**Kick-off: remote-controlled cat toy with a rotating feather wand**

Our customer is a pet-accessory brand that sells through shop chains. The chains fix the shelf price once a year, so the toy must leave our works at no more than 6.50 euros with its remote, without cells. Plan for 50,000 a year. Processes and suppliers are open.

The toy stands on a living-room floor and whirls a feather lure of 2 g round on a wand.

**Play**
- The wand's end runs at least 150 mm from the turning axis, unevenly, at up to 70 rpm.
- A button on the toy gives three turns, then the toy waits. The remote starts and stops it. Either control can stop the motion.
- A cat will hold the wand. It must feel no more than 0.5 N at the wand's end, and play goes on when it lets go.
- Cat hair must not stop the drive.

**Supply**
- Standard household cells, 4.5 V. The toy takes 0.9 W when running, and a set lasts 8 hours of play.
- Battery compartments open only with a tool, and no small part comes loose when they do.

**Size and mass**
- Body: at most 170 mm across, and 115 mm high with the wand off. At most 320 g with cells.
- The owner takes the wand off and puts it on by hand, for packing and replacement.
- Remote: at most 70 by 40 by 22 mm and 30 g ready for use. It works from 4 m away in the same room.

**Abuse**
- 100 N down on top, from a cat that lands there.
- 50 N on the button.
- Where the wand attaches: 30 N sideways and 50 N down.

**Looks**
- Two body colours, without paint, because cats lick and scratch.

---

## What the numbers ask for

- **Cells:** 0.9 W at 4.5 V is 0.2 A, so 8 hours need 1.6 Ah.
- **Running torque:** the lure weighs 0.02 N. Dragged at 175 mm, it needs under 4 mN m even at a friction of 1. I allow 20 mN m for starts, air and bearings.
- **Holding limit:** 0.5 N at 175 mm is 88 mN m. The drive must give way below that.

## The main choices

| Question | Chosen | Rejected, and why |
|---|---|---|
| Cells | three AA, about 2 Ah, 69 g | AAA holds about 1.1 Ah, too little. Three C cells weigh about 200 g and bring the toy to some 415 g |
| Their position | flat, under the drive | Upright cells raise 69 g by some 18 mm and need contacts at two levels |
| Reduction | three moulded spur stages | A 90:1 worm at about 35 % efficiency takes twice the shaft power. A bought gearmotor costs more than six small mouldings and has no clutch |
| Held wand | slip clutch | A current cut-out alone lets the stalled motor put about 1 N on the wand's end |
| Wand | 1.2 mm spring wire | A 1.8 mm nylon rod sees up to 126 MPa when the clutch slips dry, beyond nylon's yield |
| Body | white shell, mint panel | One moulding in two colours needs paint or a two-shot mould |
| Remote | radio (not in the model yet), coin cell | Infrared costs less, but needs receivers all round, and the shell closes the sides. Two AAA cells bring the remote to about 41 g |

## Stacking it under the crown

The battery bay is 57 by 46.4 by 14.9 mm and ends 31 mm up. The motor stands above it, from 37 to 62 mm, and the gearbox reaches 90 mm. The crown is at 95 mm, and the body is 150 mm across.

The output shaft is on the dome's axis. Meshing gears are 13.75 mm apart and their axes form a square, so the gears fit a round housing with an inside radius of 22.5 mm at its rim. The motor hangs under its floor.

## Turning the wand

Each stage has 10 and 45 teeth of module 0.5: 4.5³ = 91 to 1. The profile shift of 0.45 keeps the 10-tooth pinions from being undercut.

| Wand axis | Needed | Available |
|---|---|---|
| Speed | 70 rpm, or 6,400 rpm at the motor | 9,400 rpm unloaded at 4.5 V; pulsing holds it down |
| Running torque at the motor | 20 / (91 × 0.73) = 0.30 mN m | 2.7 × (1 − 6,400/9,400) = 0.86 mN m |
| Torque to slip the clutch | 72 / (91 × 0.73) = 1.08 mN m, with the clutch dry | 2.7 mN m at stall |

One cluster gear serves both middle places, which saves a mould. The price is that the middle mesh runs acetal on acetal, in grease. The other two meshes pair acetal with nylon.

## Letting the cat win

The last gear is loose on the shaft. A spring presses it with 7.6 N on six 35° ramps at a mean radius of 5.7 mm. With a friction angle of 11°, that gives 7.6 × 5.7 × tan 46° = 45 mN m. The spring presses harder as the gear lifts, which brings it to about 50. If the clutch runs dry, with a friction angle near 17°, it slips at about 60. Friction at the spring's ends then adds up to 8.4 × 4.85 × tan 17° = 12 mN m, which makes 72 in all, or about 58 greased.

The gear must lift 0.5 mm to jump and has 0.9 mm. Even at that stop, 2.7 mm of its 3 mm face stays in mesh, or 2.4 mm if the wand is pulled up as well.

At a dry slip the wire carries about 32 × 72 / (π × 1.2³) = 424 MPa, if all the torque bends it. That is far below the yield of spring wire.

## A wand that comes off by hand

The shaft ends in a 4.5 mm peg with two flats. They drive a nylon sleeve, which latches under a small pip. The sleeve is moulded over a bent toe of the wire, so the wire can neither turn nor pull out.

The sleeve's foot stands 2.5 mm deep in a well in the crown, with 0.7 mm of room all round. Hair has to pass this gap before it reaches the shaft.

A 30 N knock on the peg's end gives 30 × 7.6 / 7.0 = 33 MPa at its root, across the flats. Acetal yields near 65 MPa. The sharp corner there adds to the stress; it needs a radius, and its notch factor worked out.

## Landing cats and hard pushes

Four ribs of the base stand 0.1 mm under the panel's edges. If they take all of a landing, they see 100 / (4 × 1.2 × 2) = 10 MPa. The crown can sink 1.0 mm before it touches the gearbox.

The button lies 0.5 mm below the panel's face. After 1.5 mm two legs land on the board, which takes the push off the switch: 50 / (2 × 1.4 × 4.6) = 3.9 MPa in the legs.

## Materials and processes at 50,000 a year

| Pieces | Material | Process, and what it asks |
|---|---|---|
| Shell | ABS | injection moulding; opening and arches lie in the line of draw, so it needs no slides |
| Panel | ABS | injection moulding; slides for the front holes and the board's catch |
| Base, doors, button, remote halves | ABS | injection moulding; drafted walls, thin ribs |
| Window | PC, dyed to pass red | injection moulding in a polished mould |
| Gearbox body and cover | ABS | injection moulding; the bores of each half are formed from one side |
| Pinion, output gear | PA6 | injection moulding |
| Cluster gears, clutch disc, output shaft | acetal | injection moulding; the shaft lies in the parting |
| Wand sleeve | PA6 | moulded over the wire |
| Wand tip, lure ferrule | PA6 | injection moulding; one mould for both |
| Wand rod | spring steel | wire bending |
| Contacts | steel DC01, nickel plated | stamping |
| Cell and clutch springs | spring steel | coiling |
| Remote key | silicone | pressed in a mould |
| Foot pads, door strap | rubber | die cutting |
| Boards | FR4 | etched; surface-mount parts reflowed, leaded parts soldered afterwards |

Bought parts include the size 130 motor, steel gear pins, brass inserts, washers, clip, switch, plugs, infrared parts (until radio replaces them), sheath, feathers and screws. All 14 tapping screws are 2.3 × 8 mm.

## Wires, assembly and cell changes

Two leads run from the cells to the board, and two from the board to the motor. None crosses the turning joint. The plugs have three and two poles, so they can't be swapped.

1. Press the contacts into the base.
2. Build the gearbox with motor and clutch, solder the leads to contacts and motor, and screw the gearbox to the base.
3. Fit window, button and board into the panel, and screw the panel into the shell.
4. Plug in the leads, lower the hood and drive four screws from below. The leads have slack to lift it 100 mm. A baulk on the base stops a hood that is turned back to front.
5. Add pads, cells and door, then push on the wand and tie on the lure.

Each battery door has one captive screw, which a lip in the door holds by its waist. The remote's case stays shut when its cell is changed.

A rubber strap ties the remote's door to its back. It is glued into the back before the case is closed, and to the door before that closes. Some 6.5 mm of it is free, and it stretches by 2 mm to let the door's tongue out. Each glued end is 4 by 4 mm and holds 16 N at 1 MPa. The stretch pulls on it with 3 × 4 × 2 / 6.5 = 3.7 N, if the rubber's modulus is 3 MPa and its section 4 mm². The door and its screw weigh only 0.02 N.

## Check against the brief

| Target | Verdict |
|---|---|
| Wand's end 150 mm out, 2 g lure | met: 175 mm |
| 70 rpm, uneven; three turns, then wait; both controls stop it | drive suffices at 4.5 V, but slows as the cells run down; firmware to be written and tested. Nothing in the model counts turns, and a slipping clutch misleads a count at the motor: the output shaft needs a sensor |
| At most 0.5 N when held | 0.33 N worked out, 0.41 N if the clutch runs dry; to be tested. Play goes on only if the motor does: a dry slip takes 1.08 / 2.7 × 0.8 = 0.32 A, over the controller's cut-out at 0.3 A, which must be raised along with the fuse |
| Hair | to be tested |
| 4.5 V, 0.9 W, 8 h | three cells give 4.5 V; power and life to be tested |
| Tool-only compartments, nothing loose | tool: met, and the screws stay in their doors. The remote's door, some 38 by 24 mm, would fit into the small-parts cylinder, 31.7 mm across and 25.4 to 57.1 mm deep. A strap ties it to the remote's back, which costs one more part and some room in the case: not shown, as the sum above takes shear and an opening door peels the glue. The glue's hold in peel is to be tested; if it fails, the ends must be pinned |
| Body 170 by 115 mm | met: 150 mm across, 100 mm high to the peg |
| 320 g | met: about 285 g estimated |
| Wand on and off by hand | estimated at 6 N on and 15 N off; to be tested |
| Remote 70 by 40 by 22 mm | met: 60.2 by 32 by 18.4 mm, over diode and key |
| Remote 30 g, 4 m | mass: about 21 g estimated, to be tested. 4 m: missed, as an infrared receiver looks only forward, so from the sides and from behind the 4 m hang on a reflection. Radio must replace it, which costs more but needs no sight of the toy. Its circuits and aerials have to be worked out for both boards, and the range tested |
| 100 N on top, 50 N on button, 30 N and 50 N at the wand | the stresses worked out reach about half of yield at most, without the peg's notch; 50 N down at the wand and the whole load paths to be tested |
| Two colours, no paint | no paint: met. White and mint make two, but the grey base shows in the arches as a third and must take one of them |
| 6.50 euros | not costed: parts, moulds, assembly and radio have to be priced; served by the moulded gear train, shared cluster gear and end cap, one tapping screw and a shell mould without slides |

Trade-offs I accept:
- If all bearing play adds up, the last mesh's contact ratio falls to about 1.2.
- Damp nylon roughly halves the latch's hold.
- Lamp and receiver draw current while the toy waits, so the radio may listen only in short spells.
- At 70 rpm the lure is thrown outward about as hard as it is pulled down, so it lifts off the floor. It drags only at low speed.

The toy's stance stays open too. The toy is light: a sideways pull of some 1.6 N at crown height tips it (2.8 N × 55 / 95 mm). That ends play, so it needs a wider stance or ballast, and the customer must say what pull it has to stand.

The model below still has infrared where radio must go, no sensor on the output shaft, a sharp corner at the peg's root, a grey base and too low a cut-out. I won't release the toy before these are changed.

design.py (build123d, millimetres) builds the pieces and their assembly, and ends with product, the parts list, where each made piece names the folder of its shop programs. Its other words: bodies: what moves as one, the first standing still; joins: how the copies of a body hold; joints: a tree, each at 0 in the pose drawn; flexible: thin and springy; stops: copies that meet at the end of a range; couples: gears, screws, belts and cables; followers: pushed along until they touch; springs: their two ends; cables: drawn only; order: each copy with the way it comes from, and how far; show: about six seconds of the product at work; slack: loose by nature, but captive; beside: lies by the product; in_place: wound, tied or threaded where it sits; yearly: how many are made in a year; spec: the ratings, loads, sizes and flows of such a product; turn: leaves its place by turning; drives: what moves each axis; tools: tool points with their payload. Part 1 of 2:

FILE: design.py
"""Remote-controlled cat toy: a dome on four feet whose motor whirls a feather lure round on a wand."""

import functools
import math

from build123d import *


def sin(degrees):
    return math.sin(math.radians(degrees))


def cos(degrees):
    return math.cos(math.radians(degrees))


def tan(degrees):
    return math.tan(math.radians(degrees))


def polar(radius, degrees, about=(0, 0)):
    return about[0] + radius * cos(degrees), about[1] + radius * sin(degrees)


# Mouldings and their screws
WALL = 2
THIN_WALL = 1.6  # inner housings
RIB, ROOT_R = 1.2, 0.6
DRAFT = 1
FINE_DRAFT = 0.5  # ribs and bores
SHUT_DRAFT = 3  # where steel shuts on steel
SEAM = 0.15  # between two mouldings
SCREW_D, SCREW_L = 2.3, 8
BOSS_D, PILOT_D, PILOT_DEPTH, CLEAR_D = 4.6, 1.8, 7.5, 2.7
WELL_D, SPIGOT_DEPTH = 5.4, 1  # room for a screw's head; a boss's way into its seat

# White shell: a drafted skirt that runs into an arc
FOOT_R = 75
SKIRT_H, SKIRT_DRAFT = 20, 1.5
DOME_ARC = 80
RIM_Z = 3
ARC_R = FOOT_R - SKIRT_H * tan(SKIRT_DRAFT) - DOME_ARC * cos(SKIRT_DRAFT)
ARC_Z = SKIRT_H - DOME_ARC * sin(SKIRT_DRAFT)
OPENING = (33, 29, 18)  # half width, lower edge, corner radius; alike at the rear
BEVEL = (41, 18.5, 30)  # the same for the crease round it
LAND, CREASE_R = 0.6, 3  # blunt edge of the opening; blend of the crease
DECK_Z = 14  # top of the low arches
ARCH_HALF, ARCH_SLOPE, ARCH_R = 37, 52, 20
SIDE_HALF, SIDE_TOP, SIDE_DRAFT = 27, 53, 5
NICHE_R = 55  # back of the finger niches behind the side arches
TOWER_X, TOWER_Y, TOWER_Z = 47, 41, 44  # where base and shell are screwed together
TOWERS = [(sx * TOWER_X, sy * TOWER_Y) for sx in (-1, 1) for sy in (-1, 1)]
EAR_X, EAR_Z, EAR_W = 44, 68, 12  # where the panel is screwed to the shell
EARS = [(-EAR_X, 0), (EAR_X, 0)]

# Mint panel: a band of a ball
BALL_R, BALL_Z, BALL_DRAFT = 60, 35, 3
BAND_HALF, BAND_Z, BAND_DRAFT = 40, 25, 3  # its edges under the shell
CROWN_D, CROWN_Z = 8.4, 92  # shallow well for the wand's sleeve
WINDOW_W, WINDOW_H, WINDOW_Z = 17.5, 12, 61
WINDOW_EARS, WINDOW_BACK = (26, 8), WALL + 1.3  # cemented flange and its depth under the ball's face
BUTTON_D, BUTTON_Z, BUTTON_PLAY = 14.2, 44, 0.25
BUTTON_SUNK = 0.5  # under the panel's face, so that a paw doesn't work it
DISH_R, DISH_DEPTH = 14, 1.2
BUTTON_HOLLOW = BUTTON_SUNK + DISH_DEPTH + 1.4  # under the ball's face
BUTTON_SEAT_Y, FLANGE_R, FLANGE_T = -55, 8.4, 1.2
BUTTON_GAP, STEM_D = 0.2, 2.2  # to the switch
STOP_X, STOP_SIZE = 7.5, (1.4, 4.6)  # two legs land on the board and keep a hard push off the switch

# Main board
BOARD_W, BOARD_H, BOARD_T = 42, 28, 1.6
BOARD_Y, BOARD_Z = -39, 52  # its back and its middle
BOARD_FOOT = BOARD_Z - BOARD_H / 2
BOARD_GRIP, BOARD_PLAY = 1.5, 0.1  # depth of the slots that hold its edges; room at each face
CHANNEL_Z = BOARD_FOOT + 2
CATCH_Z, CATCH_H = CHANNEL_Z + 1.5, 3.2  # window in the right channel
BARB_OUT, BARB_LAND, BARB_H = 1.1, 0.9, 2.7  # the board's barb, which snaps into that window
FORK_X, FORK_H = 12, 2.5
BAULK_Z = BOARD_FOOT + 8  # a hood that is put on back to front stands 8 mm proud
SWITCH_H, SWITCH_BODY_H, SWITCH_TRAVEL = 5, 3.5, 1.3  # it makes at 1 mm, and its rubber dome gives the rest
BUTTON_TRAVEL = BUTTON_GAP + SWITCH_TRAVEL
SWITCH_AT = (0, BUTTON_Z - BOARD_Z)
RECEIVER_AT, LAMP_AT = (-2, WINDOW_Z - BOARD_Z), (3, WINDOW_Z - BOARD_Z + 2)
RECEIVER_BODY, RECEIVER_LEADS = (-4.2, 2.75), -7  # from its lens
LEAD_PITCH, LEAD_HOLE = 2.54, 0.9
SOCKETS = {"battery": (14, -7), "motor": (-14, -7)}
POLES = {"battery": 3, "motor": 2}  # so that the plugs can't be swapped; the middle pole is blank
PLUG_PITCH, SOCKET_HOLE, SOCKET_H, PLUG_H = 2, 0.75, 6, 8  # JST PH

# Base and battery bay for three IEC LR6 cells
SOLE_Z, LIP_Z = 0.5, 7
GATE_FLAT_Y = 71.8  # keeps the gate's stub clear of the shell
PAD_R, PAD_W, PAD_SPAN, PAD_T = 70.2, 5.5, 22, 1.5
PAD_ANGLE = math.degrees(math.atan2(TOWER_Y, TOWER_X))
PAD_ANGLES = (PAD_ANGLE, 180 - PAD_ANGLE, 180 + PAD_ANGLE, -PAD_ANGLE)
DOOR_X, DOOR_HALF, DOOR_T, DOOR_PLAY = (-36, 39), 24.4, 1.8, 0.2
LEDGE_Z = DECK_Z + DOOR_T
TONGUE_Y, TONGUE_W, TONGUE_L, TONGUE_T = 14, 7, 2.5, 1.4
FRAME_Z = LEDGE_Z + DOOR_T
DOOR_SCREW_X, DOOR_SCREW_D, DOOR_SCREW_L = 34.5, 2.5, 6
DOOR_PITCH, DOOR_HEAD_D, DOOR_HEAD_H = 0.45, 5, 2.1
CAPTIVE_D, CAPTIVE_L, LIP_D, LIP_T = 1.8, 2.2, 2.2, 0.7  # the screw is driven once through a lip in the door, which then keeps it by its waist
INSERT_D, INSERT_HOLE, INSERT_L, INSERT_DEPTH = 3.5, 3.2, 4, 5.5  # heat-set insert: over its knurl, and the moulded hole that it is melted into
CELL_D, CELL_L, CELL_PITCH = 14.3, 50.3, 15.5
BAY_X, BAY_Y, BAY_H = 28.5, 23.2, 14.9
CELL_Z = LEDGE_Z + BAY_H / 2
ROOF_Z = LEDGE_Z + BAY_H + THIN_WALL
CONTACT_T, CONTACT_W, CONTACT_H = 0.5, 11.5, BAY_H - 0.2
LINK_W = CONTACT_W + CELL_PITCH
DIMPLE_D, DIMPLE_H, BARB = 2.2, 0.8, 0.2
TAB_W, TAB_L, LINK_TAB_L, TAB_HOLE = 3, 6.5, 4, 1.2  # each tab is twisted over the roof after fitting; drawn straight
TAB_EYE = CONTACT_H / 2 + TAB_L - TAB_W / 2
PLUS_X = BAY_X - CONTACT_T - DIMPLE_H
CELL_SPRING = dict(wire=0.5, outer=5, active_coils=3, free_length=7.5, fitted_length=PLUS_X + BAY_X - CONTACT_T - CELL_L)
WIRE_D, CLIP_X, CLIP_Y, CLIP_H = 1.2, 22, -4, 7

# Gear train: three stages of 10 to 45 teeth, their axes on a square
MODULE, PRESSURE_ANGLE, PINION_TEETH, WHEEL_TEETH = 0.5, 20, 10, 45
SHIFT, THINNING = 0.45, 0.04
PINION_DEPTHS, WHEEL_DEPTHS = (0.9, 1.45), (1.25, 1.25)  # addendum and dedendum, in modules
STAGE = WHEEL_TEETH / PINION_TEETH
CENTRES = MODULE * (PINION_TEETH + WHEEL_TEETH) / 2  # the bearings' play opens it by 0.19 at most, which leaves a contact ratio of 1.2
SPREAD = CENTRES * cos(45)
BOX_AT = (0, SPREAD)
MOTOR_AT, FIRST_AT, SECOND_AT = (polar(SPREAD, angle, BOX_AT) for angle in (180, 90, 0))
MOTOR_Z = 62  # the motor's front, under the gearbox's floor
MOTOR_D, MOTOR_FLATS, MOTOR_L, MOTOR_CAP, MOTOR_TABS, MOTOR_TAB_X = 20.1, 15.1, 25, 5, 3, 6.6  # size 130
MOTOR_SHAFT_D, MOTOR_SHAFT_L, MOTOR_BOSS_D, MOTOR_BOSS_H = 2, 9, 6.1, 1.6
FLOOR_Z = MOTOR_Z + THIN_WALL
PINION_Z, PINION_L, PINION_BORE = FLOOR_Z + 0.5, 5, 1.95
WHEEL_T, CLUSTER_L, WEB_T = 2.5, 9.5, 1.5
FIRST_Z = FLOOR_Z + 1.5
SECOND_Z = FIRST_Z + WHEEL_T + 0.7
PIN_D, PIN_L, PIN_Z, PIN_BOSS_D = 2, 20, MOTOR_Z - 1, 3.9
PIN_BOSS_FLAT = 1.75  # from the second pin's axis to a flat on its boss, which lets the first wheel's teeth pass
PIN_PLAY, SHAFT_PLAY, RUNNING, END_PLAY = 0.08, 0.12, 0.2, 0.3  # on a steel pin, on the output shaft, between other mouldings, and along an axis

# Output shaft and slip clutch: the disc is keyed to the shaft, and the gear rides up its ramps against a spring
JOURNAL_D, WAIST_D, SEAT_D, NECK_D = 2.5, 3.5, 6, 5
FLUTE_W, FLUTE_WEB = 1.4, 2.4  # core the shaft out, and hold grease
COLLAR_D, COLLAR_FLATS, COLLAR_T = 9, 6.8, 1.3
THRUST_Z, THRUST_T = FLOOR_Z + 2.5, 0.5
DISC_Z, DISC_D, DISC_T = SECOND_Z + WHEEL_T + 0.7, 15, 2.6
DETENTS, DETENT_R, DETENT_H, DETENT_TIP, DETENT_RAMP = 6, (4.4, 7), 0.6, 0.6, 35
OUTPUT_Z, OUTPUT_T = DISC_Z + DISC_T + 0.1, 3
CLUTCH_SPRING = dict(wire=0.8, outer=10.5, active_coils=3, free_length=11.6, fitted_length=6.6)  # 7.6 N: greased, it slips near 50 mN m
WASHER_Z, WASHER_T = OUTPUT_Z + OUTPUT_T + CLUTCH_SPRING["fitted_length"], 1.6
CLUTCH_LIFT = 0.9  # then the hub meets the washer, before the spring is solid
HUB_D, HUB_L = 8.4, WASHER_Z - CLUTCH_LIFT - OUTPUT_Z
GROOVE_D, CLIP_T = 5, 0.7  # DIN 6799
CLIP_Z = WASHER_Z + WASHER_T
PEG_D, PEG_Z, PEG_L = 4.5, CROWN_Z + 0.5, 7.6
PEG_FLATS = 3.4
PIP_Z, PIP_H, PIP_W, PIP_RAMPS = 5, 0.35, 1, (55, 30)  # one on each side, for the sleeve's latch: some 6 N on and 15 N off

# Gearbox
BOX_R, BOX_RIM = 22.5, 1.3  # inside, and its wall at the top
COVER_Z = SECOND_Z + CLUSTER_L + 1.9
TURRET_R, TURRET_Z = 7.2, CLIP_Z + CLIP_T + END_PLAY  # its ceiling stops the clip when the wand is pulled off
BEARING_L = 3.4
COVER_SCREWS = [polar(21, angle, BOX_AT) for angle in (45, 200, 315)]
BOSS_FLOOR_Z = COVER_Z - PILOT_DEPTH  # end of their pilots; under it the bosses are cored from below
LEG_R, LEG_ANGLES, LEG_Z = 27.7, (25, 155, 270), 41
LEGS = [polar(LEG_R, angle, BOX_AT) for angle in LEG_ANGLES]
CRADLE_L, CRADLE_PLAY = 14, 0.2
CRUSH_D, CRUSH, CRUSH_X = 0.7, 0.05, 4.3  # ribs in the cradle; the motor's can crushes each so far at its tip, and 0.15 at its root
HOOK_W, HOOK_ARM_W, HOOK_REACH, HOOK_H, HOOK_PLAY = 4, 5.6, 1.3, 2, 0.2  # two hooks snap under the motor's end cap
HOOK_Z = MOTOR_Z - MOTOR_L - HOOK_PLAY

# Wand
SLEEVE_D, SLEEVE_GRIP, SLEEVE_L, SLEEVE_TOP_D = 7, 10.5, 18.5, 3.2
SOCKET_PLAY, SOCKET_MOUTH, SOCKET_L = 0.05, 2.8, PEG_L + 0.6  # a round mouth, two flats that take the torque, and room for the peg's gate
HOOP_H = 1.3  # the mouth is a closed hoop, which bears on the peg when the wand is pulled down
LATCH_SLIT, LATCH_LAND, PIP_PLAY = 0.5, 0.4, 0.15  # a tongue at the rear stands on the hoop, and its tip catches under a pip
PIP_ROOM = PIP_Z + 1.2  # top of the window over the tongue, and of the idle pip's groove
SHEATH_D = 1.8
ROD_D = 1.2  # spring wire inside the sheath; at the clutch's slip it bends with 300 MPa and winds up some 20 degrees
ROD_Z = PEG_Z + SLEEVE_L
ROD_FOOT, FOOT_LEG, FOOT_BEND, FOOT_RADIUS = 5.6, 2.4, 40, 2.4  # a straight and a bent toe that lock it in the sleeve
ROD_BENDS = [(2, -37, 36, 25), (5, 39, 65, 77), (5, 0, 64, 97)]  # straight, turn, angle, radius
ROD_END = 18
TIP_D, TIP_L = 3.6, 6
TIP_MOUTH, TIP_SOCKET = 2, 5  # it is glued on the sheath and, beyond that, on the bare wire
EYE_D, EYE_HOLE, EYE_T = 3.4, 1.2, 1.4
EYE_Z = TIP_L + 1
GLUE = 0.04
CORD_D = 0.8
LURE_LAG = 20  # how far the lure trails behind the tip
FEATHERS = [(70, 15, 3, 6.6, 28), (70, 15, -6, 1.1, -12), (60, 13, -27, 0, 10), (52, 14, 17, 3.8, 24)]  # length, width, yaw, pitch, roll

# Remote
REMOTE_AT = (-61, 88)
REMOTE_W, REMOTE_L, REMOTE_H, REMOTE_CORNER, REMOTE_EDGE, REMOTE_SPLIT = 32, 60, 17, 12, 3, 7.2
REMOTE_BOARD, REMOTE_BOARD_T, REMOTE_BOARD_Z = (27, 52, 9), 1, 9.2
REMOTE_DECK = REMOTE_BOARD_Z + REMOTE_BOARD_T
REMOTE_SCREWS, REMOTE_SCREW_Z = [(7.5, 18), (-7.5, -18)], 6.9
KEY_AT, KEY_D, KEY_SKIRT_D, KEY_SKIRT_T, KEY_PROUD, KEY_SWITCH_H = (0, 3), 11, 19, 1.2, 1.4, 1.6
DIODE_Y, NOTCH_D = 23.5, 3.4
COIN_D, COIN_H = 20, 3.2  # IEC CR2032
HOLDER_BODY, HOLDER_ENDS, HOLDER_H, HOLDER_FLOOR = (16, 22), (7, 28.4), 5.5, 1.7
HATCH_W, HATCH_L, HATCH_CORNER, HATCH_LEDGE = 24, 26, 2, 1  # the coin cell's door: a tongue at the rear, a captive screw at the front
HATCH_SCREW_AT, HATCH_SCREW_Z = (-7, 19), DOOR_HEAD_H + 0.2
HATCH_BOSS_D, HATCH_BOSS_Z = WELL_D + 2 * RIB, HATCH_SCREW_Z + DOOR_T
HATCH_TONGUE_L, HATCH_TONGUE_T = 2, 1.1
STRAP_AT, STRAP_W, STRAP_L, STRAP_T = (9.7, -14.25), 4, 14.5, 1  # ties the door to the back, beside the coin cell's way out

CUT = Mode.SUBTRACT
UP, DOWN = (0, 0, 1), (0, 0, -1)
ON_FLOOR = (Align.CENTER, Align.CENTER, Align.MIN)


def taper(d, root, tip, draft=FINE_DRAFT, mode=Mode.ADD):
    """A round boss, or the hole of a core pin, along z: d across at its tip and wider toward its root."""
    length = abs(tip - root)
    add(Solid.make_cone(d / 2 + length * tan(draft), d / 2, length, Plane((0, 0, root), z_dir=(0, 0, tip - root))), mode=mode)


def slab(xs, ys, root, tip, draft=FINE_DRAFT, mode=Mode.ADD):
    """A rib or pocket along z that spans xs and ys at its tip and is wider toward its root."""
    (x0, x1), (y0, y1) = sorted(xs), sorted(ys)
    ends = [(root, abs(tip - root) * tan(draft)), (tip, 0)]
    rims = [Wire.make_polygon([(x0 - g, y0 - g, z), (x1 + g, y0 - g, z), (x1 + g, y1 + g, z), (x0 - g, y1 + g, z)]) for z, g in ends]
    add(Solid.make_loft(rims, ruled=True), mode=mode)


def about(middle, width):
    return middle - width / 2, middle + width / 2


def turned(*points):
    """A solid of revolution about z from its half section."""
    with BuildPart() as solid:
        with BuildSketch(Plane.XZ):
            with BuildLine():
                Polyline(*points, close=True)
            make_face()
        revolve()
    return solid.part


# The skin

def dome_r(z, inset=0):
    if z < SKIRT_H - inset * sin(SKIRT_DRAFT):
        return FOOT_R - z * tan(SKIRT_DRAFT) - inset / cos(SKIRT_DRAFT)
    return ARC_R + math.sqrt((DOME_ARC - inset) ** 2 - (z - ARC_Z) ** 2)


def dome_z(r):
    return ARC_Z + math.sqrt(DOME_ARC ** 2 - (r - ARC_R) ** 2)


@functools.cache
def dome(inset=0, floor=0):
    knee, top = ((dome_r(z, inset), z) for z in (SKIRT_H - inset * sin(SKIRT_DRAFT), BALL_Z + BALL_R - 5))
    with BuildPart() as solid:
        with BuildSketch(Plane.XZ):
            with BuildLine():
                Polyline(top, (0, top[1]), (0, floor), (dome_r(floor, inset), floor), knee)
                RadiusArc(knee, top, inset - DOME_ARC)
            make_face()
        revolve()
    return solid.part


@functools.cache
def ball(grow=0):
    """The panel's ball, with draft in place of its lower half."""
    r = BALL_R + grow
    knee, top = polar(r, BALL_DRAFT, (0, BALL_Z)), (0, BALL_Z + r)
    with BuildPart() as solid:
        with BuildSketch(Plane.XZ):
            with BuildLine():
                Polyline(top, (0, DECK_Z), (knee[0] + (knee[1] - DECK_Z) * tan(BALL_DRAFT), DECK_Z), knee)
                RadiusArc(knee, top, -r)
            make_face()
        revolve()
    return solid.part


def saddle(outline, radius, height):
    """Points round a U-shaped outline that runs from the front over the crown to the rear, on a body of revolution."""
    half, low, corner = outline
    front = [(0, low), ((half - corner) / 2, low)] + [polar(corner, 22.5 * k - 90, (half - corner, low + corner)) for k in range(5)]
    quarter = [Vector(x, -math.sqrt(radius(z) ** 2 - x * x), z) for x, z in front]
    for y in [quarter[-1].Y * sin(angle) / sin(63) for angle in range(56, -1, -7)]:
        quarter.append(Vector(half, y, height(math.hypot(half, y))))
    right = quarter + [Vector(p.X, -p.Y, p.Z) for p in quarter[-2::-1]]
    return right + [Vector(-p.X, p.Y, p.Z) for p in right[-2:0:-1]]


@functools.cache
def bevel(sink=0):
    """All that lies above the bevel round the opening, or above a face that runs sink under it."""
    r, centre = BALL_R + SEAM + LAND, Vector(0, 0, BALL_Z)
    inner = saddle(OPENING, lambda z: math.sqrt(r * r - max(z - BALL_Z, 0) ** 2), lambda x: BALL_Z + math.sqrt(r * r - x * x))
    outer = saddle(BEVEL, dome_r, dome_z)

    def across(share):
        ring = [a + (b - a) * share for a, b in zip(inner, outer)]
        along = [after - before for before, after in zip(ring[-1:] + ring, ring[1:] + ring[:1])]
        return [p - (b - a).cross(way).normalized() * sink for p, a, b, way in zip(ring, inner, outer, along)]

    edge = [across(-0.1)] if sink else [[p + (centre - p) * 0.05 for p in inner], inner]
    beyond = across(1.3)
    rings = [[Vector(p.X / 2, p.Y / 2, DECK_Z + 2) for p in inner], *edge, beyond, [Vector(1.3 * p.X, 1.3 * p.Y, 2 * BALL_R) for p in beyond]]
    return Solid.make_loft([Wire([Edge.make_spline(ring, periodic=True, parameters=list(range(len(ring) + 1)))]) for ring in rings], ruled=True)


@functools.cache
def front_arch(grow=0):
    """The low arch, from the front through to the rear."""
    half = ARCH_HALF + grow / sin(ARCH_SLOPE)
    with BuildPart() as arch:
        with BuildSketch(Plane.XZ) as section:
            Polygon(*[(side * (half - z / tan(ARCH_SLOPE)), z) for side, z in ((-1, -2), (1, -2), (1, DECK_Z + grow), (-1, DECK_Z + grow))], align=None)
            fillet(section.vertices().group_by(Axis.Y)[-1], ARCH_R + grow)
        extrude(amount=2 * FOOT_R, both=True)
    return arch.part


@functools.cache
def side_arch(grow=0):
    """The tall arch, from side to side."""
    r = (SIDE_HALF - SIDE_TOP * tan(SIDE_DRAFT)) / tan(45 - SIDE_DRAFT / 2)
    y, z = polar(r + grow, SIDE_DRAFT, (0, SIDE_TOP - r))
    foot = y + (z + 2) * tan(SIDE_DRAFT)
    with BuildPart() as arch:
        with BuildSketch(Plane.YZ):
            with BuildLine():
                Polyline((-y, z), (-foot, -2), (foot, -2), (y, z))
                ThreePointArc((y, z), (0, SIDE_TOP + grow), (-y, z))
            make_face()
        extrude(amount=2 * FOOT_R, both=True)
    return arch.part


# The hood

@functools.cache
def shell_outside(floor=0):
    with BuildPart() as solid:
        add(dome(floor=floor))
        add(bevel(), mode=CUT)
        lofted = solid.faces().filter_by(GeomType.BSPLINE)
        round_edges = (solid.faces() - lofted - solid.faces().filter_by(GeomType.PLANE)).edges()
        fillet([edge for edge in lofted.edges() if edge in round_edges], CREASE_R)
    return solid.part


@functools.cache
def shell_room():
    """The hollow of the shell, round its bosses."""
    with BuildPart() as bosses:
        with Locations(*TOWERS):
            taper(BOSS_D, TOWER_Z + 20, TOWER_Z)
        with Locations(*EARS):
            taper(BOSS_D, EAR_Z + 15, EAR_Z)
        with Locations(*[Rot(0, 0, angle) for angle in PAD_ANGLES]):
            slab((math.hypot(TOWER_X, TOWER_Y), FOOT_R), about(0, RIB), TOWER_Z + 20, TOWER_Z + 2 * SPIGOT_DEPTH)
        add(dome(WALL / 2), mode=Mode.INTERSECT)
    with BuildPart() as room:
        add(dome(WALL))
        add(bevel(WALL), mode=CUT)
        add(ball(SEAM))
        add(bosses.part, mode=CUT)
        with Locations(*TOWERS):
            taper(PILOT_D - 0.1, TOWER_Z - 1, TOWER_Z + 11.5)
        with Locations(*EARS):
            taper(PILOT_D - 0.1, EAR_Z - 1, EAR_Z + 9.5)
    return room.part


def make_shell():
    with BuildPart() as shell:
        add(shell_outside(RIM_Z))
        add(shell_room(), mode=CUT)
        add(front_arch(), mode=CUT)
        add(side_arch(), mode=CUT)
    return shell.part


def band_x(z):
    return BAND_HALF - (z - BAND_Z) * tan(BAND_DRAFT)


def band(inset=0, floor=BAND_Z):
    """The slice of the ball that the panel takes."""
    top = BALL_Z + BALL_R + 1
    with BuildPart() as solid:
        slab(about(0, 2 * (band_x(top) - inset)), about(0, 2 * FOOT_R), floor, top, BAND_DRAFT)
    return solid.part


def facing(y, z):
    """A sketch plane on the middle line that looks to the front."""
    return Plane((0, y, z), x_dir=(1, 0, 0), z_dir=(0, -1, 0))


def front_holes():
    """Openings for the window and the button."""
    with BuildPart() as holes:
        with BuildSketch(facing(-45, WINDOW_Z)):
            SlotOverall(WINDOW_W, WINDOW_H)
        extrude(amount=30)
        with Locations(facing(BUTTON_SEAT_Y, BUTTON_Z).location):
            taper(BUTTON_D + 2 * BUTTON_PLAY, 20, -1)
    return holes.part


@functools.cache
def button_guide():
    """A collar behind the button's hole, and two ribs that keep its flange from turning."""
    r, top = FLANGE_R + 0.6, BUTTON_Z + 14
    with BuildPart() as guide:
        with BuildSketch(facing(BUTTON_SEAT_Y + 1, BUTTON_Z)):
            Circle(r)
            Rectangle(2 * r, top - BUTTON_Z, align=(Align.CENTER, Align.MIN))
        extrude(amount=7)
        seat = Plane((0, BUTTON_SEAT_Y, BUTTON_Z + FLANGE_R), z_dir=(0, -cos(FINE_DRAFT), sin(FINE_DRAFT)))
        split(bisect_by=seat, keep=Keep.TOP)
        for side in (-1, 1):
            slab((side * (FLANGE_R + 0.3), side * (FLANGE_R + 0.3 + RIB)), (-BALL_R - 2, BUTTON_SEAT_Y + FLANGE_T + 0.8), top, BUTTON_Z - 5)
        add(ball(-WALL / 2), mode=Mode.INTERSECT)
    return guide.part


def catch_window(length):
    """Runs out along x through the wall of the board's right channel."""
    with BuildPart() as window:
        with BuildSketch(Plane.YZ.offset(BOARD_W / 2 - 0.5)):
            with Locations((BOARD_Y - BOARD_T / 2, CATCH_Z + CATCH_H / 2)):
                Rectangle(BOARD_T + 2 * BOARD_PLAY + 0.2, CATCH_H)
        extrude(amount=length, taper=-FINE_DRAFT)
    return window.part


def make_panel():
    top, slot_top, edge = BALL_Z + BALL_R, BOARD_Z + BOARD_H / 2 + 0.2, BOARD_W / 2 + SEAM
    slot = (BOARD_Y - BOARD_T - BOARD_PLAY, BOARD_Y + BOARD_PLAY)
    with BuildPart() as inside:  # channels for the board and the cup of the crown's well
        for side in (-1, 1):
            slab((side * (edge + 0.3), side * (edge + 1.3)), (-BALL_R, slot[1]), top - 15, CHANNEL_Z)
            slab((side * (edge - BOARD_GRIP), side * (edge + 1.3)), (slot[0] - 1.3, slot[1] + 1.3), top - 15, CHANNEL_Z)
        slab(about(0, 2 * edge), slot, BOARD_FOOT, slot_top, mode=CUT)
        add(catch_window(5), mode=CUT)
        taper(CROWN_D + 2 * RIB, top, CROWN_Z - RIB, DRAFT)
        add(ball(-WALL / 2), mode=Mode.INTERSECT)
    with BuildPart() as ears:
        slab(about(0, 2 * BALL_R), about(0, EAR_W), top, EAR_Z - WALL)
        add(ball(-WALL / 2), mode=Mode.INTERSECT)
        add(band(WALL), mode=CUT)
    with BuildPart() as panel:
        add(ball())
        add(ball(-WALL), mode=CUT)
        add(ears.part)
        add(band(), mode=Mode.INTERSECT)
        for x, _ in EARS:
            slab((math.copysign(band_x(EAR_Z) - 1, x), x + math.copysign(4, x)), about(0, EAR_W - 2), EAR_Z - WALL, EAR_Z, DRAFT)
        with Locations(*EARS):
            taper(CLEAR_D, EAR_Z + 1, EAR_Z - WALL - 1, mode=CUT)
        add(inside.part)
        add(button_guide())
        add(front_holes(), mode=CUT)
        taper(CROWN_D, top + 1, CROWN_Z, DRAFT, CUT)
        taper(NECK_D + 1.2, top, CROWN_Z - WALL, mode=CUT)
    return panel.part


def make_window():
    back = facing(-45, WINDOW_Z)
    with BuildPart() as flange:
        with BuildSketch(back):
            SlotOverall(*WINDOW_EARS)
        extrude(amount=15)
        add(ball(-WALL - GLUE), mode=Mode.INTERSECT)
    with BuildPart() as hollow:
        with BuildSketch(back):
            SlotOverall(WINDOW_W - 3, WINDOW_H - 3)
        extrude(amount=15, taper=FINE_DRAFT)
        add(ball(-WALL), mode=Mode.INTERSECT)
    with BuildPart() as window:
        with BuildSketch(back):
            SlotOverall(WINDOW_W - RUNNING, WINDOW_H - RUNNING)
        extrude(amount=15, taper=FINE_DRAFT)
        add(ball(), mode=Mode.INTERSECT)
        add(flange.part)
        add(ball(-WINDOW_BACK), mode=CUT)
        add(hollow.part, mode=CUT)
    return window.part


def make_button():
    seat = facing(BUTTON_SEAT_Y, BUTTON_Z)
    elevation = math.degrees(math.asin((BUTTON_Z - BALL_Z) / BALL_R))
    dish_y, dish_z = polar(BALL_R - BUTTON_SUNK + DISH_R - DISH_DEPTH, 180 - elevation, (0, BALL_Z))
    board = BUTTON_SEAT_Y - BOARD_Y + BOARD_T  # its face, from the seat
    with BuildPart() as hollow:  # round the stem that presses the switch
        with Locations(seat.location):
            taper(BUTTON_D - 3, -2, 6, DRAFT)
        add(ball(-BUTTON_HOLLOW), mode=Mode.INTERSECT)
    with BuildPart() as button:
        with Locations(seat.location):
            taper(BUTTON_D - 0.1, 0, 7)
        add(ball(-BUTTON_SUNK), mode=Mode.INTERSECT)
        fillet(button.faces().sort_by(Axis.Y)[0].outer_wire().edges(), 0.4)
        with Locations((0, dish_y, dish_z)):
            Sphere(DISH_R, mode=CUT)
        with BuildSketch(seat):  # flange, square below so that it fits one way up
            Circle(FLANGE_R)
            with Locations((0, -FLANGE_R)):
                Rectangle(2 * FLANGE_R, FLANGE_R + STOP_SIZE[1] / 2 + 0.4, align=(Align.CENTER, Align.MIN))
        extrude(amount=-FLANGE_T)
        add(hollow.part, mode=CUT)
        with Locations(seat.location):
            taper(STEM_D, 2, board + SWITCH_H + BUTTON_GAP, FINE_DRAFT)
            for x in (-STOP_X, STOP_X):
                slab(about(x, STOP_SIZE[0]), about(0, STOP_SIZE[1]), -FLANGE_T, board + BUTTON_TRAVEL)
    return button.part


# The base

@functools.cache
def underside(grow=0):
    """The room under the base: the crossing arches, and a niche at each side."""
    with BuildPart() as room:
        add(side_arch(grow))
        taper(2 * (NICHE_R - grow), SIDE_TOP + 10, DECK_Z + grow, SKIRT_DRAFT, CUT)
        add(front_arch(grow))
    return room.part


def pad_outline(grow=0):
    with BuildSketch() as outline:
        SlotArc(Edge.make_circle(PAD_R, start_angle=-PAD_SPAN / 2, end_angle=PAD_SPAN / 2), PAD_W + 2 * grow)
    return outline.sketch


@functools.cache
def base_pockets():
    """All that is hollowed from below: door recess, battery bay, screw wells and pad recesses."""
    top, lips = LEDGE_Z + BAY_H, BAY_X - CONTACT_T - 0.2
    with BuildPart() as pockets:
        slab((DOOR_X[0] - DOOR_PLAY, DOOR_X[1] + DOOR_PLAY), about(0, 2 * (DOOR_HALF + DOOR_PLAY)), DECK_Z - 1, LEDGE_Z, DRAFT)
        slab(about(0, 2 * (lips - RIB)), about(0, 2 * BAY_Y), DECK_Z, top)
        with PolarLocations(0, 2):
            for y, width in ((-CELL_PITCH / 2, LINK_W), (CELL_PITCH, CONTACT_W)):
                slab((lips - 2, BAY_X - 0.1), about(y, width - 2.4), DECK_Z, top)
                slab((lips, BAY_X), about(y, width + 0.2), DECK_Z, top)
                slab((BAY_X - RIB, BAY_X - 0.02), about(y, TAB_W + 0.4), top - 1, ROOF_Z)
            slab(about(0, 40), about(CELL_PITCH / 2, 1), top + 1, CELL_Z + 1, mode=CUT)
        with Locations((DOOR_SCREW_X, 0, DECK_Z)):
            Cylinder(INSERT_HOLE / 2, DOOR_T + INSERT_DEPTH, align=ON_FLOOR)
        with Locations(*TOWERS):
            taper(WELL_D, -1, TOWER_Z - WALL, DRAFT)
        with Locations(*[Rot(0, 0, angle) for angle in PAD_ANGLES]):
            add(extrude(pad_outline(0.2), PAD_T, mode=Mode.PRIVATE))
    return pockets.part


def make_base():
    sole, lip = RIM_Z - SEAM, dome_r(LIP_Z, WALL + SEAM)
    deck, panel_y = DECK_Z + 1, math.sqrt((BALL_R - WALL) ** 2 - FORK_X ** 2)
    with BuildPart() as base:
        add(underside(WALL))
        add(dome(WALL + 2 * SEAM, floor=SOLE_Z + 1), mode=Mode.INTERSECT)
        slab(about(0, 30), (GATE_FLAT_Y, FOOT_R), 2 * DECK_Z, DECK_Z - 1, DRAFT, CUT)
        add(turned((0, SOLE_Z), (dome_r(SOLE_Z), SOLE_Z), (dome_r(sole), sole), (dome_r(sole, WALL + SEAM), sole), (lip, LIP_Z), (lip - 0.5, LIP_Z + 1),
                   (lip - 1.4, LIP_Z + 1), (lip - 1.5, sole), (0, sole)))
        # Screw towers, each with a seat for a boss of the shell
        with Locations(*TOWERS):
            taper(WELL_D + 2 * THIN_WALL, SOLE_Z + 1, TOWER_Z + SPIGOT_DEPTH, DRAFT)
            taper(BOSS_D + 0.4, TOWER_Z + 2, TOWER_Z, 10, CUT)
            taper(CLEAR_D, TOWER_Z + 1, TOWER_Z - WALL - 1, mode=CUT)
        # Door frame with windows for the tongues, battery box and the insert's boss
        slab((DOOR_X[0] - WALL, DOOR_X[1] + WALL), about(0, 2 * (DOOR_HALF + WALL)), deck, FRAME_Z, DRAFT)
        for y in (-TONGUE_Y, TONGUE_Y):
            slab((DOOR_X[0] - TONGUE_L - 1, DOOR_X[0] + 4.5), about(y, TONGUE_W + 1), FRAME_Z + 1, LEDGE_Z, DRAFT, CUT)
        slab(about(0, 2 * (BAY_X + THIN_WALL)), about(0, 2 * (BAY_Y + THIN_WALL)), deck, ROOF_Z)
        slab((BAY_X, DOOR_SCREW_X), about(0, WALL), deck, LEDGE_Z + INSERT_DEPTH)
        with Locations((DOOR_SCREW_X, 0)):
            taper(2 * INSERT_D, deck, LEDGE_Z + INSERT_DEPTH + RIB, DRAFT)
        # On the battery box: bosses for the gearbox, the motor's saddle and two wire clips
        with Locations(*LEGS):
            taper(BOSS_D, ROOF_Z - 1, LEG_Z)
            taper(PILOT_D - 0.1, LEG_Z + 1, LEG_Z - PILOT_DEPTH, mode=CUT)
        for side in (-1, 1):
            slab(about(MOTOR_AT[0], 7), about(MOTOR_AT[1] + side * 5.2, RIB), ROOF_Z - 1, MOTOR_Z - MOTOR_L - END_PLAY)
            slab(about(side * CLIP_X, 5), about(CLIP_Y, RIB), ROOF_Z - 1, ROOF_Z + CLIP_H)
            slab(about(side * CLIP_X, WIRE_D + 0.2), about(CLIP_Y, 3), ROOF_Z + CLIP_H + 1, ROOF_Z + 2, mode=CUT)
        # Forks under the board, and stepped ribs that back and carry the panel's lower edges
        for x in (-FORK_X, FORK_X):
            slab(about(x, RIB), about(BOARD_Y - BOARD_T / 2, 7.5), deck, BOARD_FOOT + FORK_H)
            slab(about(x, 3), about(BOARD_Y - BOARD_T / 2, BOARD_T + 0.6), BOARD_FOOT + FORK_H + 1, BOARD_FOOT - 0.3, 25, CUT)
            slab(about(x, RIB), (-panel_y + 0.2, BOARD_Y - 1), deck, BAND_Z + 2)
            slab(about(x, RIB), (panel_y - 0.2, panel_y - 8), deck, BAND_Z + 2)
            for side in (-1, 1):
                slab(about(x, RIB), (side * (panel_y - 1), side * (panel_y + WALL + 0.6)), deck, BAND_Z - 0.1)
        # A baulk at the rear meets the board if the hood comes back to front
        slab(about(FORK_X, RIB), (-BOARD_Y - 2, panel_y - 7), deck, BAULK_Z)
        add(underside(), mode=CUT)
        add(base_pockets(), mode=CUT)
    return base.part


def captive_hole(seat):
    """Through a door, upward from the seat of its screw's head."""
    taper(LIP_D, seat + DOOR_T, seat - 1, mode=CUT)
    taper(CLEAR_D, seat + DOOR_T + 1, seat + LIP_T, mode=CUT)


def make_door():
    with BuildPart() as door:
        slab(DOOR_X, about(0, 2 * DOOR_HALF), DECK_Z, LEDGE_Z, DRAFT)
        for y in (-TONGUE_Y, TONGUE_Y):
            with BuildSketch(Plane.XZ.offset(-y)):
                x, z = DOOR_X[0], LEDGE_Z + 0.1
                Polygon((x + 2.2, LEDGE_Z), (x + 2, z + TONGUE_T), (x - TONGUE_L, z + TONGUE_T), (x - TONGUE_L, z + 0.4), (x - TONGUE_L + 1, z), (x, z), (x, LEDGE_Z), align=None)
            extrude(amount=TONGUE_W / 2, both=True)
        with Locations((DOOR_SCREW_X, 0)):
            captive_hole(DECK_Z)
        slab((DOOR_X[1] - 1, DOOR_X[1] + 1), about(-TONGUE_Y, 10), LEDGE_Z + 1, DECK_Z - 1, DRAFT, CUT)  # for a fingernail
    return door.part


def make_foot_pad():
    with BuildPart() as pad:
        extrude(pad_outline(), PAD_T)
    return pad.part


def contact_outline(width, tab):
    """Corners (x, y, radius) of a contact plate: a barb on each side, and a tab of that length."""
    x, y = width / 2, CONTACT_H / 2
    right = [(x, -y, 1), (x, -1.5, 0), (x + BARB, 0, 0), (x, 1.5, 0), (x, y, 1), (TAB_W / 2, y, 0.3), (TAB_W / 2, y + tab, 1)]
    return right + [(-u, v, r) for u, v, r in reversed(right)]


def contact(width, dimples, tab, eye=False):
    """A dimple is a cell's plus contact, or the pilot of its spring."""
    corners = contact_outline(width, tab)
    with BuildPart() as plate:
        with BuildSketch() as outline:
            Polygon(*[corner[:2] for corner in corners], align=None)
            for x, y, r in corners:
                if r:
                    fillet(outline.vertices().sort_by_distance((x, y, 0))[0], r)
            if eye:
                with Locations((0, TAB_EYE)):
                    Circle(TAB_HOLE / 2, mode=CUT)
        extrude(amount=CONTACT_T)
        with Locations(*dimples):
            taper(DIMPLE_D, CONTACT_T, CONTACT_T + DIMPLE_H, 45)
            taper(DIMPLE_D, 0, DIMPLE_H, 45, CUT)
    return plate.part


LINK_DIMPLES = [(-CELL_PITCH / 2, 0), (CELL_PITCH / 2, 0)]


def make_link_contact():
    return contact(LINK_W, LINK_DIMPLES, LINK_TAB_L)


def make_end_contact():
    return contact(CONTACT_W, [(0, 0)], TAB_L, eye=True)


def ring(outer, bore, height):
    with BuildPart() as solid:
        with BuildSketch():
            Circle(outer / 2)
            Circle(bore / 2, mode=CUT)
        extrude(amount=height)
    return solid.part


def coil(spring):
    return ring(spring["outer"], spring["outer"] - 2 * spring["wire"], spring["fitted_length"])


def make_cell_spring():
    return coil(CELL_SPRING)


# The drive

def gear_outline(teeth):
    """Involute teeth, one of them on +x; the pinions are shifted outward and the wheels inward."""
    shift, (addendum, dedendum) = (SHIFT, PINION_DEPTHS) if teeth == PINION_TEETH else (-SHIFT, WHEEL_DEPTHS)
    pitch = MODULE * teeth / 2
    base, root, tip = pitch * cos(PRESSURE_ANGLE), pitch - MODULE * (dedendum - shift), pitch + MODULE * (addendum + shift)

    def involute(r):
        angle = math.acos(base / r)
        return math.degrees(math.tan(angle) - angle)

    half = math.degrees((MODULE * (math.pi / 2 + 2 * shift * tan(PRESSURE_ANGLE)) - THINNING) / (2 * pitch)) + involute(pitch)
    flank = [(r, half - involute(r)) for r in (base + (tip - base) * (k / 4) ** 2 for k in range(5))]
    step = 360 / teeth
    with BuildLine() as tooth:
        for side in (-1, 1):
            Line(polar(root, side * half), polar(base, side * half))
            Spline(*[polar(r, side * angle) for r, angle in flank])
        CenterArc((0, 0), tip, -flank[-1][1], 2 * flank[-1][1])
        CenterArc((0, 0), root, half, step - 2 * half)
    return Face(Wire([edge.rotate(Axis.Z, k * step) for k in range(teeth) for edge in tooth.edges()]))


def meshing(pinion_turn, pinion_at, wheel_at):
    """How far a wheel is turned to mesh with a pinion that is turned so far."""
    line = math.degrees(math.atan2(wheel_at[1] - pinion_at[1], wheel_at[0] - pinion_at[0]))
    return line + 180 + 180 / WHEEL_TEETH - (pinion_turn - line) / STAGE


FIRST_TURN = meshing(0, MOTOR_AT, FIRST_AT)
SECOND_TURN = meshing(FIRST_TURN, FIRST_AT, SECOND_AT)
OUTPUT_TURN = meshing(SECOND_TURN, SECOND_AT, (0, 0)) % (360 / WHEEL_TEETH)


def lead_in(d, z, way, size=0.3):
    """Chamfers the mouth at z of a bore that goes on upward (1) or downward (-1)."""
    taper(d - 0.2, z - way * 0.1, z + way * (size + 0.1), 45, CUT)


def make_pinion():
    with BuildPart() as pinion:
        extrude(gear_outline(PINION_TEETH), PINION_L, dir=UP)
        Cylinder(PINION_BORE / 2, PINION_L, align=ON_FLOOR, mode=CUT)
        lead_in(PINION_BORE, 0, 1)
        lead_in(PINION_BORE, PINION_L, -1)
    return pinion.part


def make_cluster_gear():
    with BuildPart() as gear:
        extrude(gear_outline(WHEEL_TEETH), WHEEL_T, dir=UP)
        add(turned((4, WEB_T), (9, WEB_T), (9.2, WHEEL_T), (3.8, WHEEL_T)), mode=CUT)
        extrude(gear_outline(PINION_TEETH).moved(Pos(0, 0, WHEEL_T)), CLUSTER_L - WHEEL_T, dir=UP)
        Cylinder((PIN_D + PIN_PLAY) / 2, CLUSTER_L, align=ON_FLOOR, mode=CUT)
        lead_in(PIN_D + PIN_PLAY, 0, 1)
    return gear.part


def detents(foot, height, more=0):
    """Radial teeth with ramped flanks that stand on the level foot; the grooves for them are deeper and longer."""
    half = DETENT_TIP / 2 + DETENT_H / tan(DETENT_RAMP)
    tip = half - height / tan(DETENT_RAMP)
    with BuildPart() as tooth:
        with BuildSketch(Plane.YZ.offset(DETENT_R[0] - more)):
            Polygon((-half, foot), (half, foot), (tip, foot + height), (-tip, foot + height), align=None)
        extrude(amount=DETENT_R[1] - DETENT_R[0] + 2 * more)
    return [tooth.part.rotate(Axis.Z, k * 360 / DETENTS) for k in range(DETENTS)]


def make_output_gear():
    with BuildPart() as gear:
        extrude(gear_outline(WHEEL_TEETH).rotate(Axis.Z, OUTPUT_TURN), OUTPUT_T, dir=UP)
        add(turned((6, OUTPUT_T - 0.8), (9, OUTPUT_T - 0.8), (9.2, OUTPUT_T), (5.8, OUTPUT_T)), mode=CUT)
        taper(HUB_D, OUTPUT_T, HUB_L, DRAFT)
        add(detents(DISC_Z + DISC_T - OUTPUT_Z, DETENT_H + 0.1, 0.3), mode=CUT)
        Cylinder((SEAT_D + SHAFT_PLAY) / 2, HUB_L, align=ON_FLOOR, mode=CUT)
        lead_in(SEAT_D + SHAFT_PLAY, 0, 1)
    return gear.part


def make_clutch_disc():
    with BuildPart() as disc:
        Cylinder(DISC_D / 2, DISC_T, align=ON_FLOOR)
        add(detents(DISC_T, DETENT_H))
        with BuildSketch():  # fits over the shaft's collar
            Circle((COLLAR_D + RUNNING) / 2)
            Rectangle(COLLAR_FLATS + RUNNING, 2 * COLLAR_D, mode=Mode.INTERSECT)
        extrude(amount=COLLAR_T, mode=CUT)
        Cylinder((SEAT_D + RUNNING) / 2, DISC_T, align=ON_FLOOR, mode=CUT)
    return disc.part


def make_clutch_spring():
    return coil(CLUTCH_SPRING)


def peg_pips():
    """On the round sides of the peg, ramped both ways; they keep the wand on."""
    r, low = PEG_D / 2, PEG_Z + PIP_Z
    crest = low + PIP_H / tan(PIP_RAMPS[0])
    high = crest + 0.1 + PIP_H / tan(PIP_RAMPS[1])
    with BuildPart() as pips:
        add(turned((0, low), (r, low), (r + PIP_H, crest), (r + PIP_H, crest + 0.1), (r, high), (0, high)))
        slab(about(0, PIP_W), about(0, 2 * PEG_D), low - 1, high + 1, 0, Mode.INTERSECT)
    return pips.part


def make_output_shaft():
    journal, waist, collar, seat, groove, neck = (d / 2 for d in (JOURNAL_D, WAIST_D, COLLAR_D, SEAT_D, GROOVE_D, NECK_D))
    foot, thrust, shoulder, top = MOTOR_Z + 0.2, THRUST_Z + THRUST_T, TURRET_Z + BEARING_L + 0.2, PEG_Z + PEG_L
    with BuildPart() as shaft:
        add(turned((0, foot), (journal - 0.4, foot), (journal, foot + 0.4), (journal, thrust), (waist, thrust), (waist, DISC_Z),
                   (collar, DISC_Z), (collar, DISC_Z + COLLAR_T), (seat, DISC_Z + COLLAR_T), (seat, CLIP_Z - 0.15), (groove, CLIP_Z - 0.15),
                   (groove, CLIP_Z + CLIP_T), (seat, CLIP_Z + CLIP_T), (seat, shoulder), (neck, shoulder + 0.7),
                   (neck, PEG_Z), (PEG_D / 2, PEG_Z), (PEG_D / 2, top - 0.8), (PEG_D / 2 - 0.5, top), (0, top)))
        add(peg_pips())
        with PolarLocations(0, 2):  # flats for the clutch disc, and flutes
            slab((COLLAR_FLATS / 2, COLLAR_D), about(0, COLLAR_D), DISC_Z - 1, DISC_Z + COLLAR_T + 1, 0, CUT)
            for low, high in ((DISC_Z + COLLAR_T + 0.5, CLIP_Z - 0.9), (TURRET_Z + 0.5, shoulder - 0.5)):
                slab((FLUTE_WEB / 2, SEAT_D), about(0, FLUTE_W), low, high, 0, CUT)
            slab((PEG_FLATS / 2, PEG_D), about(0, 2 * PEG_D), PEG_Z, top + 1, 0, CUT)  # and flats for the wand
    return shaft.part


def hook_window():
    """Through the gearbox's floor and down to the barb of a motor hook, at +y of the motor's axis."""
    face, top = MOTOR_FLATS / 2 + CRADLE_PLAY, FLOOR_Z + 1
    with BuildPart() as window:
        slab(about(0, HOOK_W + 0.2), (face - HOOK_REACH - 0.1, MOTOR_D), top, HOOK_Z, SHUT_DRAFT)
        slab(about(0, MOTOR_D), (0, face), top, HOOK_Z, mode=Mode.INTERSECT)
    return window.part


def motor_hook():
    """Goes on from the cradle's wall at +y of the motor's axis, and ends in a barb with a lead-in."""
    face, tip = MOTOR_FLATS / 2 + CRADLE_PLAY, HOOK_Z - HOOK_H
    with BuildPart() as hook:
        slab(about(0, HOOK_W), (face - HOOK_REACH, face + 0.5), HOOK_Z, tip)
        chamfer(hook.edges().group_by(Axis.Z)[0].sort_by(Axis.Y)[0], HOOK_REACH + 0.1)
        slab(about(0, HOOK_ARM_W), (face, face + RIB - 0.15), MOTOR_Z - CRADLE_L + 1, tip)
    return hook.part


def crush_rib(at):
    """Runs down the cradle from the gearbox's floor, and ends in a point."""
    r, length = CRUSH_D / 2, CRADLE_L - 3
    end = MOTOR_Z - length
    return turned((0, MOTOR_Z), (r + length * tan(FINE_DRAFT), MOTOR_Z), (r, end), (0.05, end - 1.5), (0, end - 1.5)).moved(Pos(*at))


def make_gearbox_body():
    leg_d, leg_foot = WELL_D + 2 * THIN_WALL, LEG_Z - SPIGOT_DEPTH
    leg_top_d = leg_d + 2 * (MOTOR_Z - leg_foot) * tan(DRAFT)
    with BuildPart() as body:
        with Locations(BOX_AT):
            taper(2 * (BOX_R + BOX_RIM), MOTOR_Z, COVER_Z, DRAFT)
            taper(2 * (BOX_R - (COVER_Z - FLOOR_Z) * tan(DRAFT)), COVER_Z + 1, FLOOR_Z, DRAFT, CUT)
        fillet(body.edges().filter_by_position(Axis.Z, FLOOR_Z - 0.1, FLOOR_Z + 0.1), ROOT_R)
        with BuildSketch(Plane.XY.offset(MOTOR_Z)):  # ears for the legs
            with Locations(*[Pos(*at) * Rot(0, 0, angle) for at, angle in zip(LEGS, LEG_ANGLES)]):
                Circle(leg_top_d / 2 + 0.3)
                Rectangle(LEG_R - BOX_R + 1, leg_top_d + 0.6, align=(Align.MAX, Align.CENTER))
        extrude(amount=THIN_WALL)
        with Locations(*LEGS):
            taper(leg_d, MOTOR_Z, leg_foot, DRAFT)
            taper(WELL_D, FLOOR_Z + 1, LEG_Z + WALL, DRAFT, CUT)
            taper(BOSS_D + 0.2, leg_foot - 1, LEG_Z, 10, CUT)
            taper(CLEAR_D, LEG_Z + WALL + 1, LEG_Z - 1, mode=CUT)
        with Locations(*COVER_SCREWS):
            taper(BOSS_D, MOTOR_Z + 1, COVER_Z)
            taper(PILOT_D - 0.1, COVER_Z + 1, BOSS_FLOOR_Z, mode=CUT)
            taper(BOSS_D - 2 * RIB, MOTOR_Z - 1, BOSS_FLOOR_Z - RIB, mode=CUT)
        # Cradle with crush ribs and hooks, and the centring bore for the motor
        flat, side, stand_off = MOTOR_FLATS / 2, MOTOR_D / 2, CRUSH_D / 2 - CRUSH
        with Locations(MOTOR_AT):
            with PolarLocations(0, 2):
                slab(about(0, 10), (flat + CRADLE_PLAY, flat + CRADLE_PLAY + RIB), MOTOR_Z, MOTOR_Z - CRADLE_L)
                slab((side + CRADLE_PLAY, side + CRADLE_PLAY + RIB), about(0, 6), MOTOR_Z, MOTOR_Z - CRADLE_L)
                add([crush_rib(at) for at in ((-CRUSH_X, flat + stand_off), (CRUSH_X, flat + stand_off), (side + stand_off, 0))])
                add(motor_hook())
                add(hook_window(), mode=CUT)
            taper(MOTOR_BOSS_D + SHAFT_PLAY, FLOOR_Z + 1, MOTOR_Z - 1, mode=CUT)
        # Seats of the gear pins, and the shaft's lower bearing
        for at, z in ((FIRST_AT, FIRST_Z), (SECOND_AT, SECOND_Z)):
            with Locations(at):
                taper(PIN_BOSS_D, MOTOR_Z + 1, z, DRAFT)
                taper(PIN_BOSS_D, MOTOR_Z, PIN_Z - RIB)
                with Locations((0, 0, PIN_Z)):
                    Cylinder(PIN_D / 2 + 0.02, z - PIN_Z, align=ON_FLOOR, mode=CUT)
        with Locations(Pos(*SECOND_AT) * Rot(0, 0, 135)):
            slab((PIN_BOSS_FLAT, PIN_BOSS_D), about(0, PIN_BOSS_D), SECOND_Z + 1, FLOOR_Z, mode=CUT)
        taper(6, MOTOR_Z + 1, THRUST_Z, DRAFT)
        with Locations((0, 0, MOTOR_Z)):
            Cylinder((JOURNAL_D + SHAFT_PLAY) / 2, THRUST_Z - MOTOR_Z, align=ON_FLOOR, mode=CUT)
    return body.part

def make_gearbox_cover():
    top, spigot = COVER_Z + THIN_WALL, BOX_R - 0.08
    with BuildPart() as cover:
        with Locations(BOX_AT):
            add(turned((spigot - RIB, COVER_Z), (spigot - RIB + 0.1, COVER_Z - 1.2), (spigot - 0.3, COVER_Z - 1.2), (spigot, COVER_Z - 0.8), (spigot, COVER_Z)))
        with Locations(*COVER_SCREWS):
            taper(BOSS_D + 0.4, COVER_Z - 2, COVER_Z, mode=CUT)
        with Locations(BOX_AT):
            taper(2 * (BOX_R + BOX_RIM), COVER_Z, top, DRAFT)
        with Locations(*COVER_SCREWS):
            taper(CLEAR_D, top + 1, COVER_Z - 1, mode=CUT)
        # Turret over the clutch, with the shaft's upper bearing
        taper(2 * (TURRET_R + THIN_WALL), COVER_Z + 1, TURRET_Z + THIN_WALL, DRAFT)
        fillet(cover.edges(Select.NEW), ROOT_R)
        taper(2 * TURRET_R, COVER_Z - 2, TURRET_Z, DRAFT, CUT)
        fillet(cover.edges().filter_by_position(Axis.Z, TURRET_Z - 0.1, TURRET_Z + 0.1), ROOT_R)
        taper(SEAT_D + 3, TURRET_Z + 1, TURRET_Z + BEARING_L, DRAFT)
        with Locations((0, 0, TURRET_Z)):
            Cylinder((SEAT_D + SHAFT_PLAY) / 2, BEARING_L, align=ON_FLOOR, mode=CUT)
        lead_in(SEAT_D + SHAFT_PLAY, TURRET_Z, 1)
        for at, z in ((FIRST_AT, FIRST_Z + CLUSTER_L + END_PLAY), (SECOND_AT, SECOND_Z + CLUSTER_L + END_PLAY)):
            with Locations(at):
                taper(PIN_BOSS_D, COVER_Z + 1, z)
                taper(PIN_BOSS_D, COVER_Z + 1, PIN_Z + PIN_L + END_PLAY + RIB)
                with Locations((0, 0, z)):
                    Cylinder(PIN_D / 2 + 0.04, PIN_Z + PIN_L + END_PLAY - z, align=ON_FLOOR, mode=CUT)
                lead_in(PIN_D + 0.08, z, 1)
    return cover.part


# The wand

def pip_groove(end):
    """The way of a pip up the socket at +y; it runs out into the bore at the height end."""
    bore, floor = (PEG_D + SOCKET_PLAY) / 2, PEG_D / 2 + PIP_H + SOCKET_PLAY
    with BuildPart() as groove:
        add(turned((0, 0), (floor, 0), (floor, end - (floor - bore) / tan(PIP_RAMPS[1])), (0, end + bore / tan(PIP_RAMPS[1]))))
        slab(about(0, PIP_W + 2 * PIP_PLAY), (0, SLEEVE_D), 0, SOCKET_L, mode=Mode.INTERSECT)
    return groove.part


def sleeve_socket():
    """A round mouth with a lead-in and a groove for each pip, and two flats above it."""
    r, bore, flat = SLEEVE_D / 2, (PEG_D + SOCKET_PLAY) / 2, (PEG_FLATS + SOCKET_PLAY) / 2
    with BuildPart() as socket:
        add(turned((0, 0), (bore + 0.3, 0), (bore, 0.5), (bore, SOCKET_L), (0, SOCKET_L)))
        with BuildSketch(Plane.XZ):
            Polygon((r, SOCKET_MOUTH - (r - flat)), (r, SLEEVE_GRIP), (flat, SLEEVE_GRIP), (flat, SOCKET_MOUTH), align=None)
            mirror(about=Plane.YZ)
        extrude(amount=r, both=True, mode=CUT)
        add([pip_groove(PIP_Z - LATCH_LAND), pip_groove(PIP_ROOM).rotate(Axis.Z, 180)])
    return socket.part


def sleeve_blank():
    """The sleeve without the room of the rod that it is moulded over."""
    r, flat = SLEEVE_D / 2, (PEG_FLATS + SOCKET_PLAY) / 2
    grooves = [(r - 0.02 * z - cut, z + step) for z in (4.5, 6.5, 8.5) for step, cut in ((-0.4, 0), (0, 0.15), (0.4, 0))]
    with BuildPart() as sleeve:
        add(turned((0, 0), (r, 0), *grooves, (r - 0.2, SLEEVE_GRIP), (r - 0.45, SLEEVE_GRIP + 0.2), (SLEEVE_TOP_D / 2, SLEEVE_L), (0, SLEEVE_L)))
        add(sleeve_socket(), mode=CUT)
        for side in (-1, 1):  # the latch's slits and its window
            slab((side * flat, side * (flat - LATCH_SLIT)), (0, SLEEVE_D), HOOP_H, PIP_Z, 0, CUT)
        for width, top in ((2 * flat, PIP_Z + LATCH_SLIT), (PIP_W + 2 * PIP_PLAY, PIP_ROOM)):
            slab(about(0, width), (0, SLEEVE_D), PIP_Z, top, 0, CUT)
    return sleeve.part


def make_wand_sleeve():
    with BuildPart() as sleeve:
        add(sleeve_blank())
        with Locations((0, 0, SLEEVE_L)):
            add(make_wand_rod(), mode=CUT)
    return sleeve.part


def wire_path(at, heading, toward, bends, end):
    """Straights and arcs, as the wire bender runs them."""
    edges = []
    for straight, turn, angle, radius in bends:
        edges.append(Edge.make_line(at, at + heading * straight))
        toward = toward * cos(turn) + heading.cross(toward) * sin(turn)
        at = edges[-1] @ 1 + heading * radius * sin(angle) + toward * radius * (1 - cos(angle))
        edges.append(Edge.make_tangent_arc(edges[-1] @ 1, heading, at))
        heading, toward = heading * cos(angle) + toward * sin(angle), toward * cos(angle) - heading * sin(angle)
    return Wire([*edges, Edge.make_line(at, at + heading * end)])


# The rod starts at its toe; its origin is where it leaves the sleeve.
TOE_HEADING, TOE_TOWARD = Vector(0, -sin(FOOT_BEND), cos(FOOT_BEND)), Vector(0, cos(FOOT_BEND), sin(FOOT_BEND))
TOE_AT = Vector(0, FOOT_RADIUS, -ROD_FOOT) - TOE_TOWARD * FOOT_RADIUS - TOE_HEADING * FOOT_LEG
WIRE_BENDS = [(FOOT_LEG, 0, FOOT_BEND, FOOT_RADIUS), (ROD_FOOT + ROD_BENDS[0][0], *ROD_BENDS[0][1:]), *ROD_BENDS[1:]]


def rod_path():
    return wire_path(TOE_AT, TOE_HEADING, TOE_TOWARD, WIRE_BENDS, ROD_END)


def make_wand_rod():
    with BuildPart() as rod:
        with BuildSketch(Plane(TOE_AT, z_dir=TOE_HEADING)):
            Circle(ROD_D / 2)
        sweep(path=rod_path())
    return rod.part


def make_wand_sheath():
    with BuildPart() as sheath:
        with BuildSketch():
            Circle(SHEATH_D / 2)
            Circle((ROD_D + GLUE) / 2, mode=CUT)
        sweep(path=wire_path(Vector(), Vector(UP), Vector(0, 1, 0), ROD_BENDS, ROD_END - TIP_SOCKET + TIP_MOUTH))
    return sheath.part


def cap_socket(play):
    """The stepped socket of an end cap, or what fills it."""
    mouth, throat = SHEATH_D / 2 + play, ROD_D / 2 + play
    return turned((0, 0), (mouth, 0), (mouth, TIP_MOUTH), (throat, TIP_MOUTH), (throat, TIP_SOCKET), (0, TIP_SOCKET))


def make_end_cap():
    """Ends the rod and holds the feathers; the cord is tied through its eye."""
    with BuildPart() as cap:
        Cylinder(TIP_D / 2, TIP_L, align=ON_FLOOR)
        fillet(cap.edges().group_by(Axis.Z)[-1], 1)
        with BuildSketch(Plane((0, 0, EYE_Z), x_dir=(0, 1, 0), z_dir=(1, 0, 0))):
            Circle(EYE_D / 2)
            Circle(EYE_HOLE / 2, mode=CUT)
        extrude(amount=EYE_T / 2, both=True)
        add(cap_socket(GLUE), mode=CUT)
    return cap.part
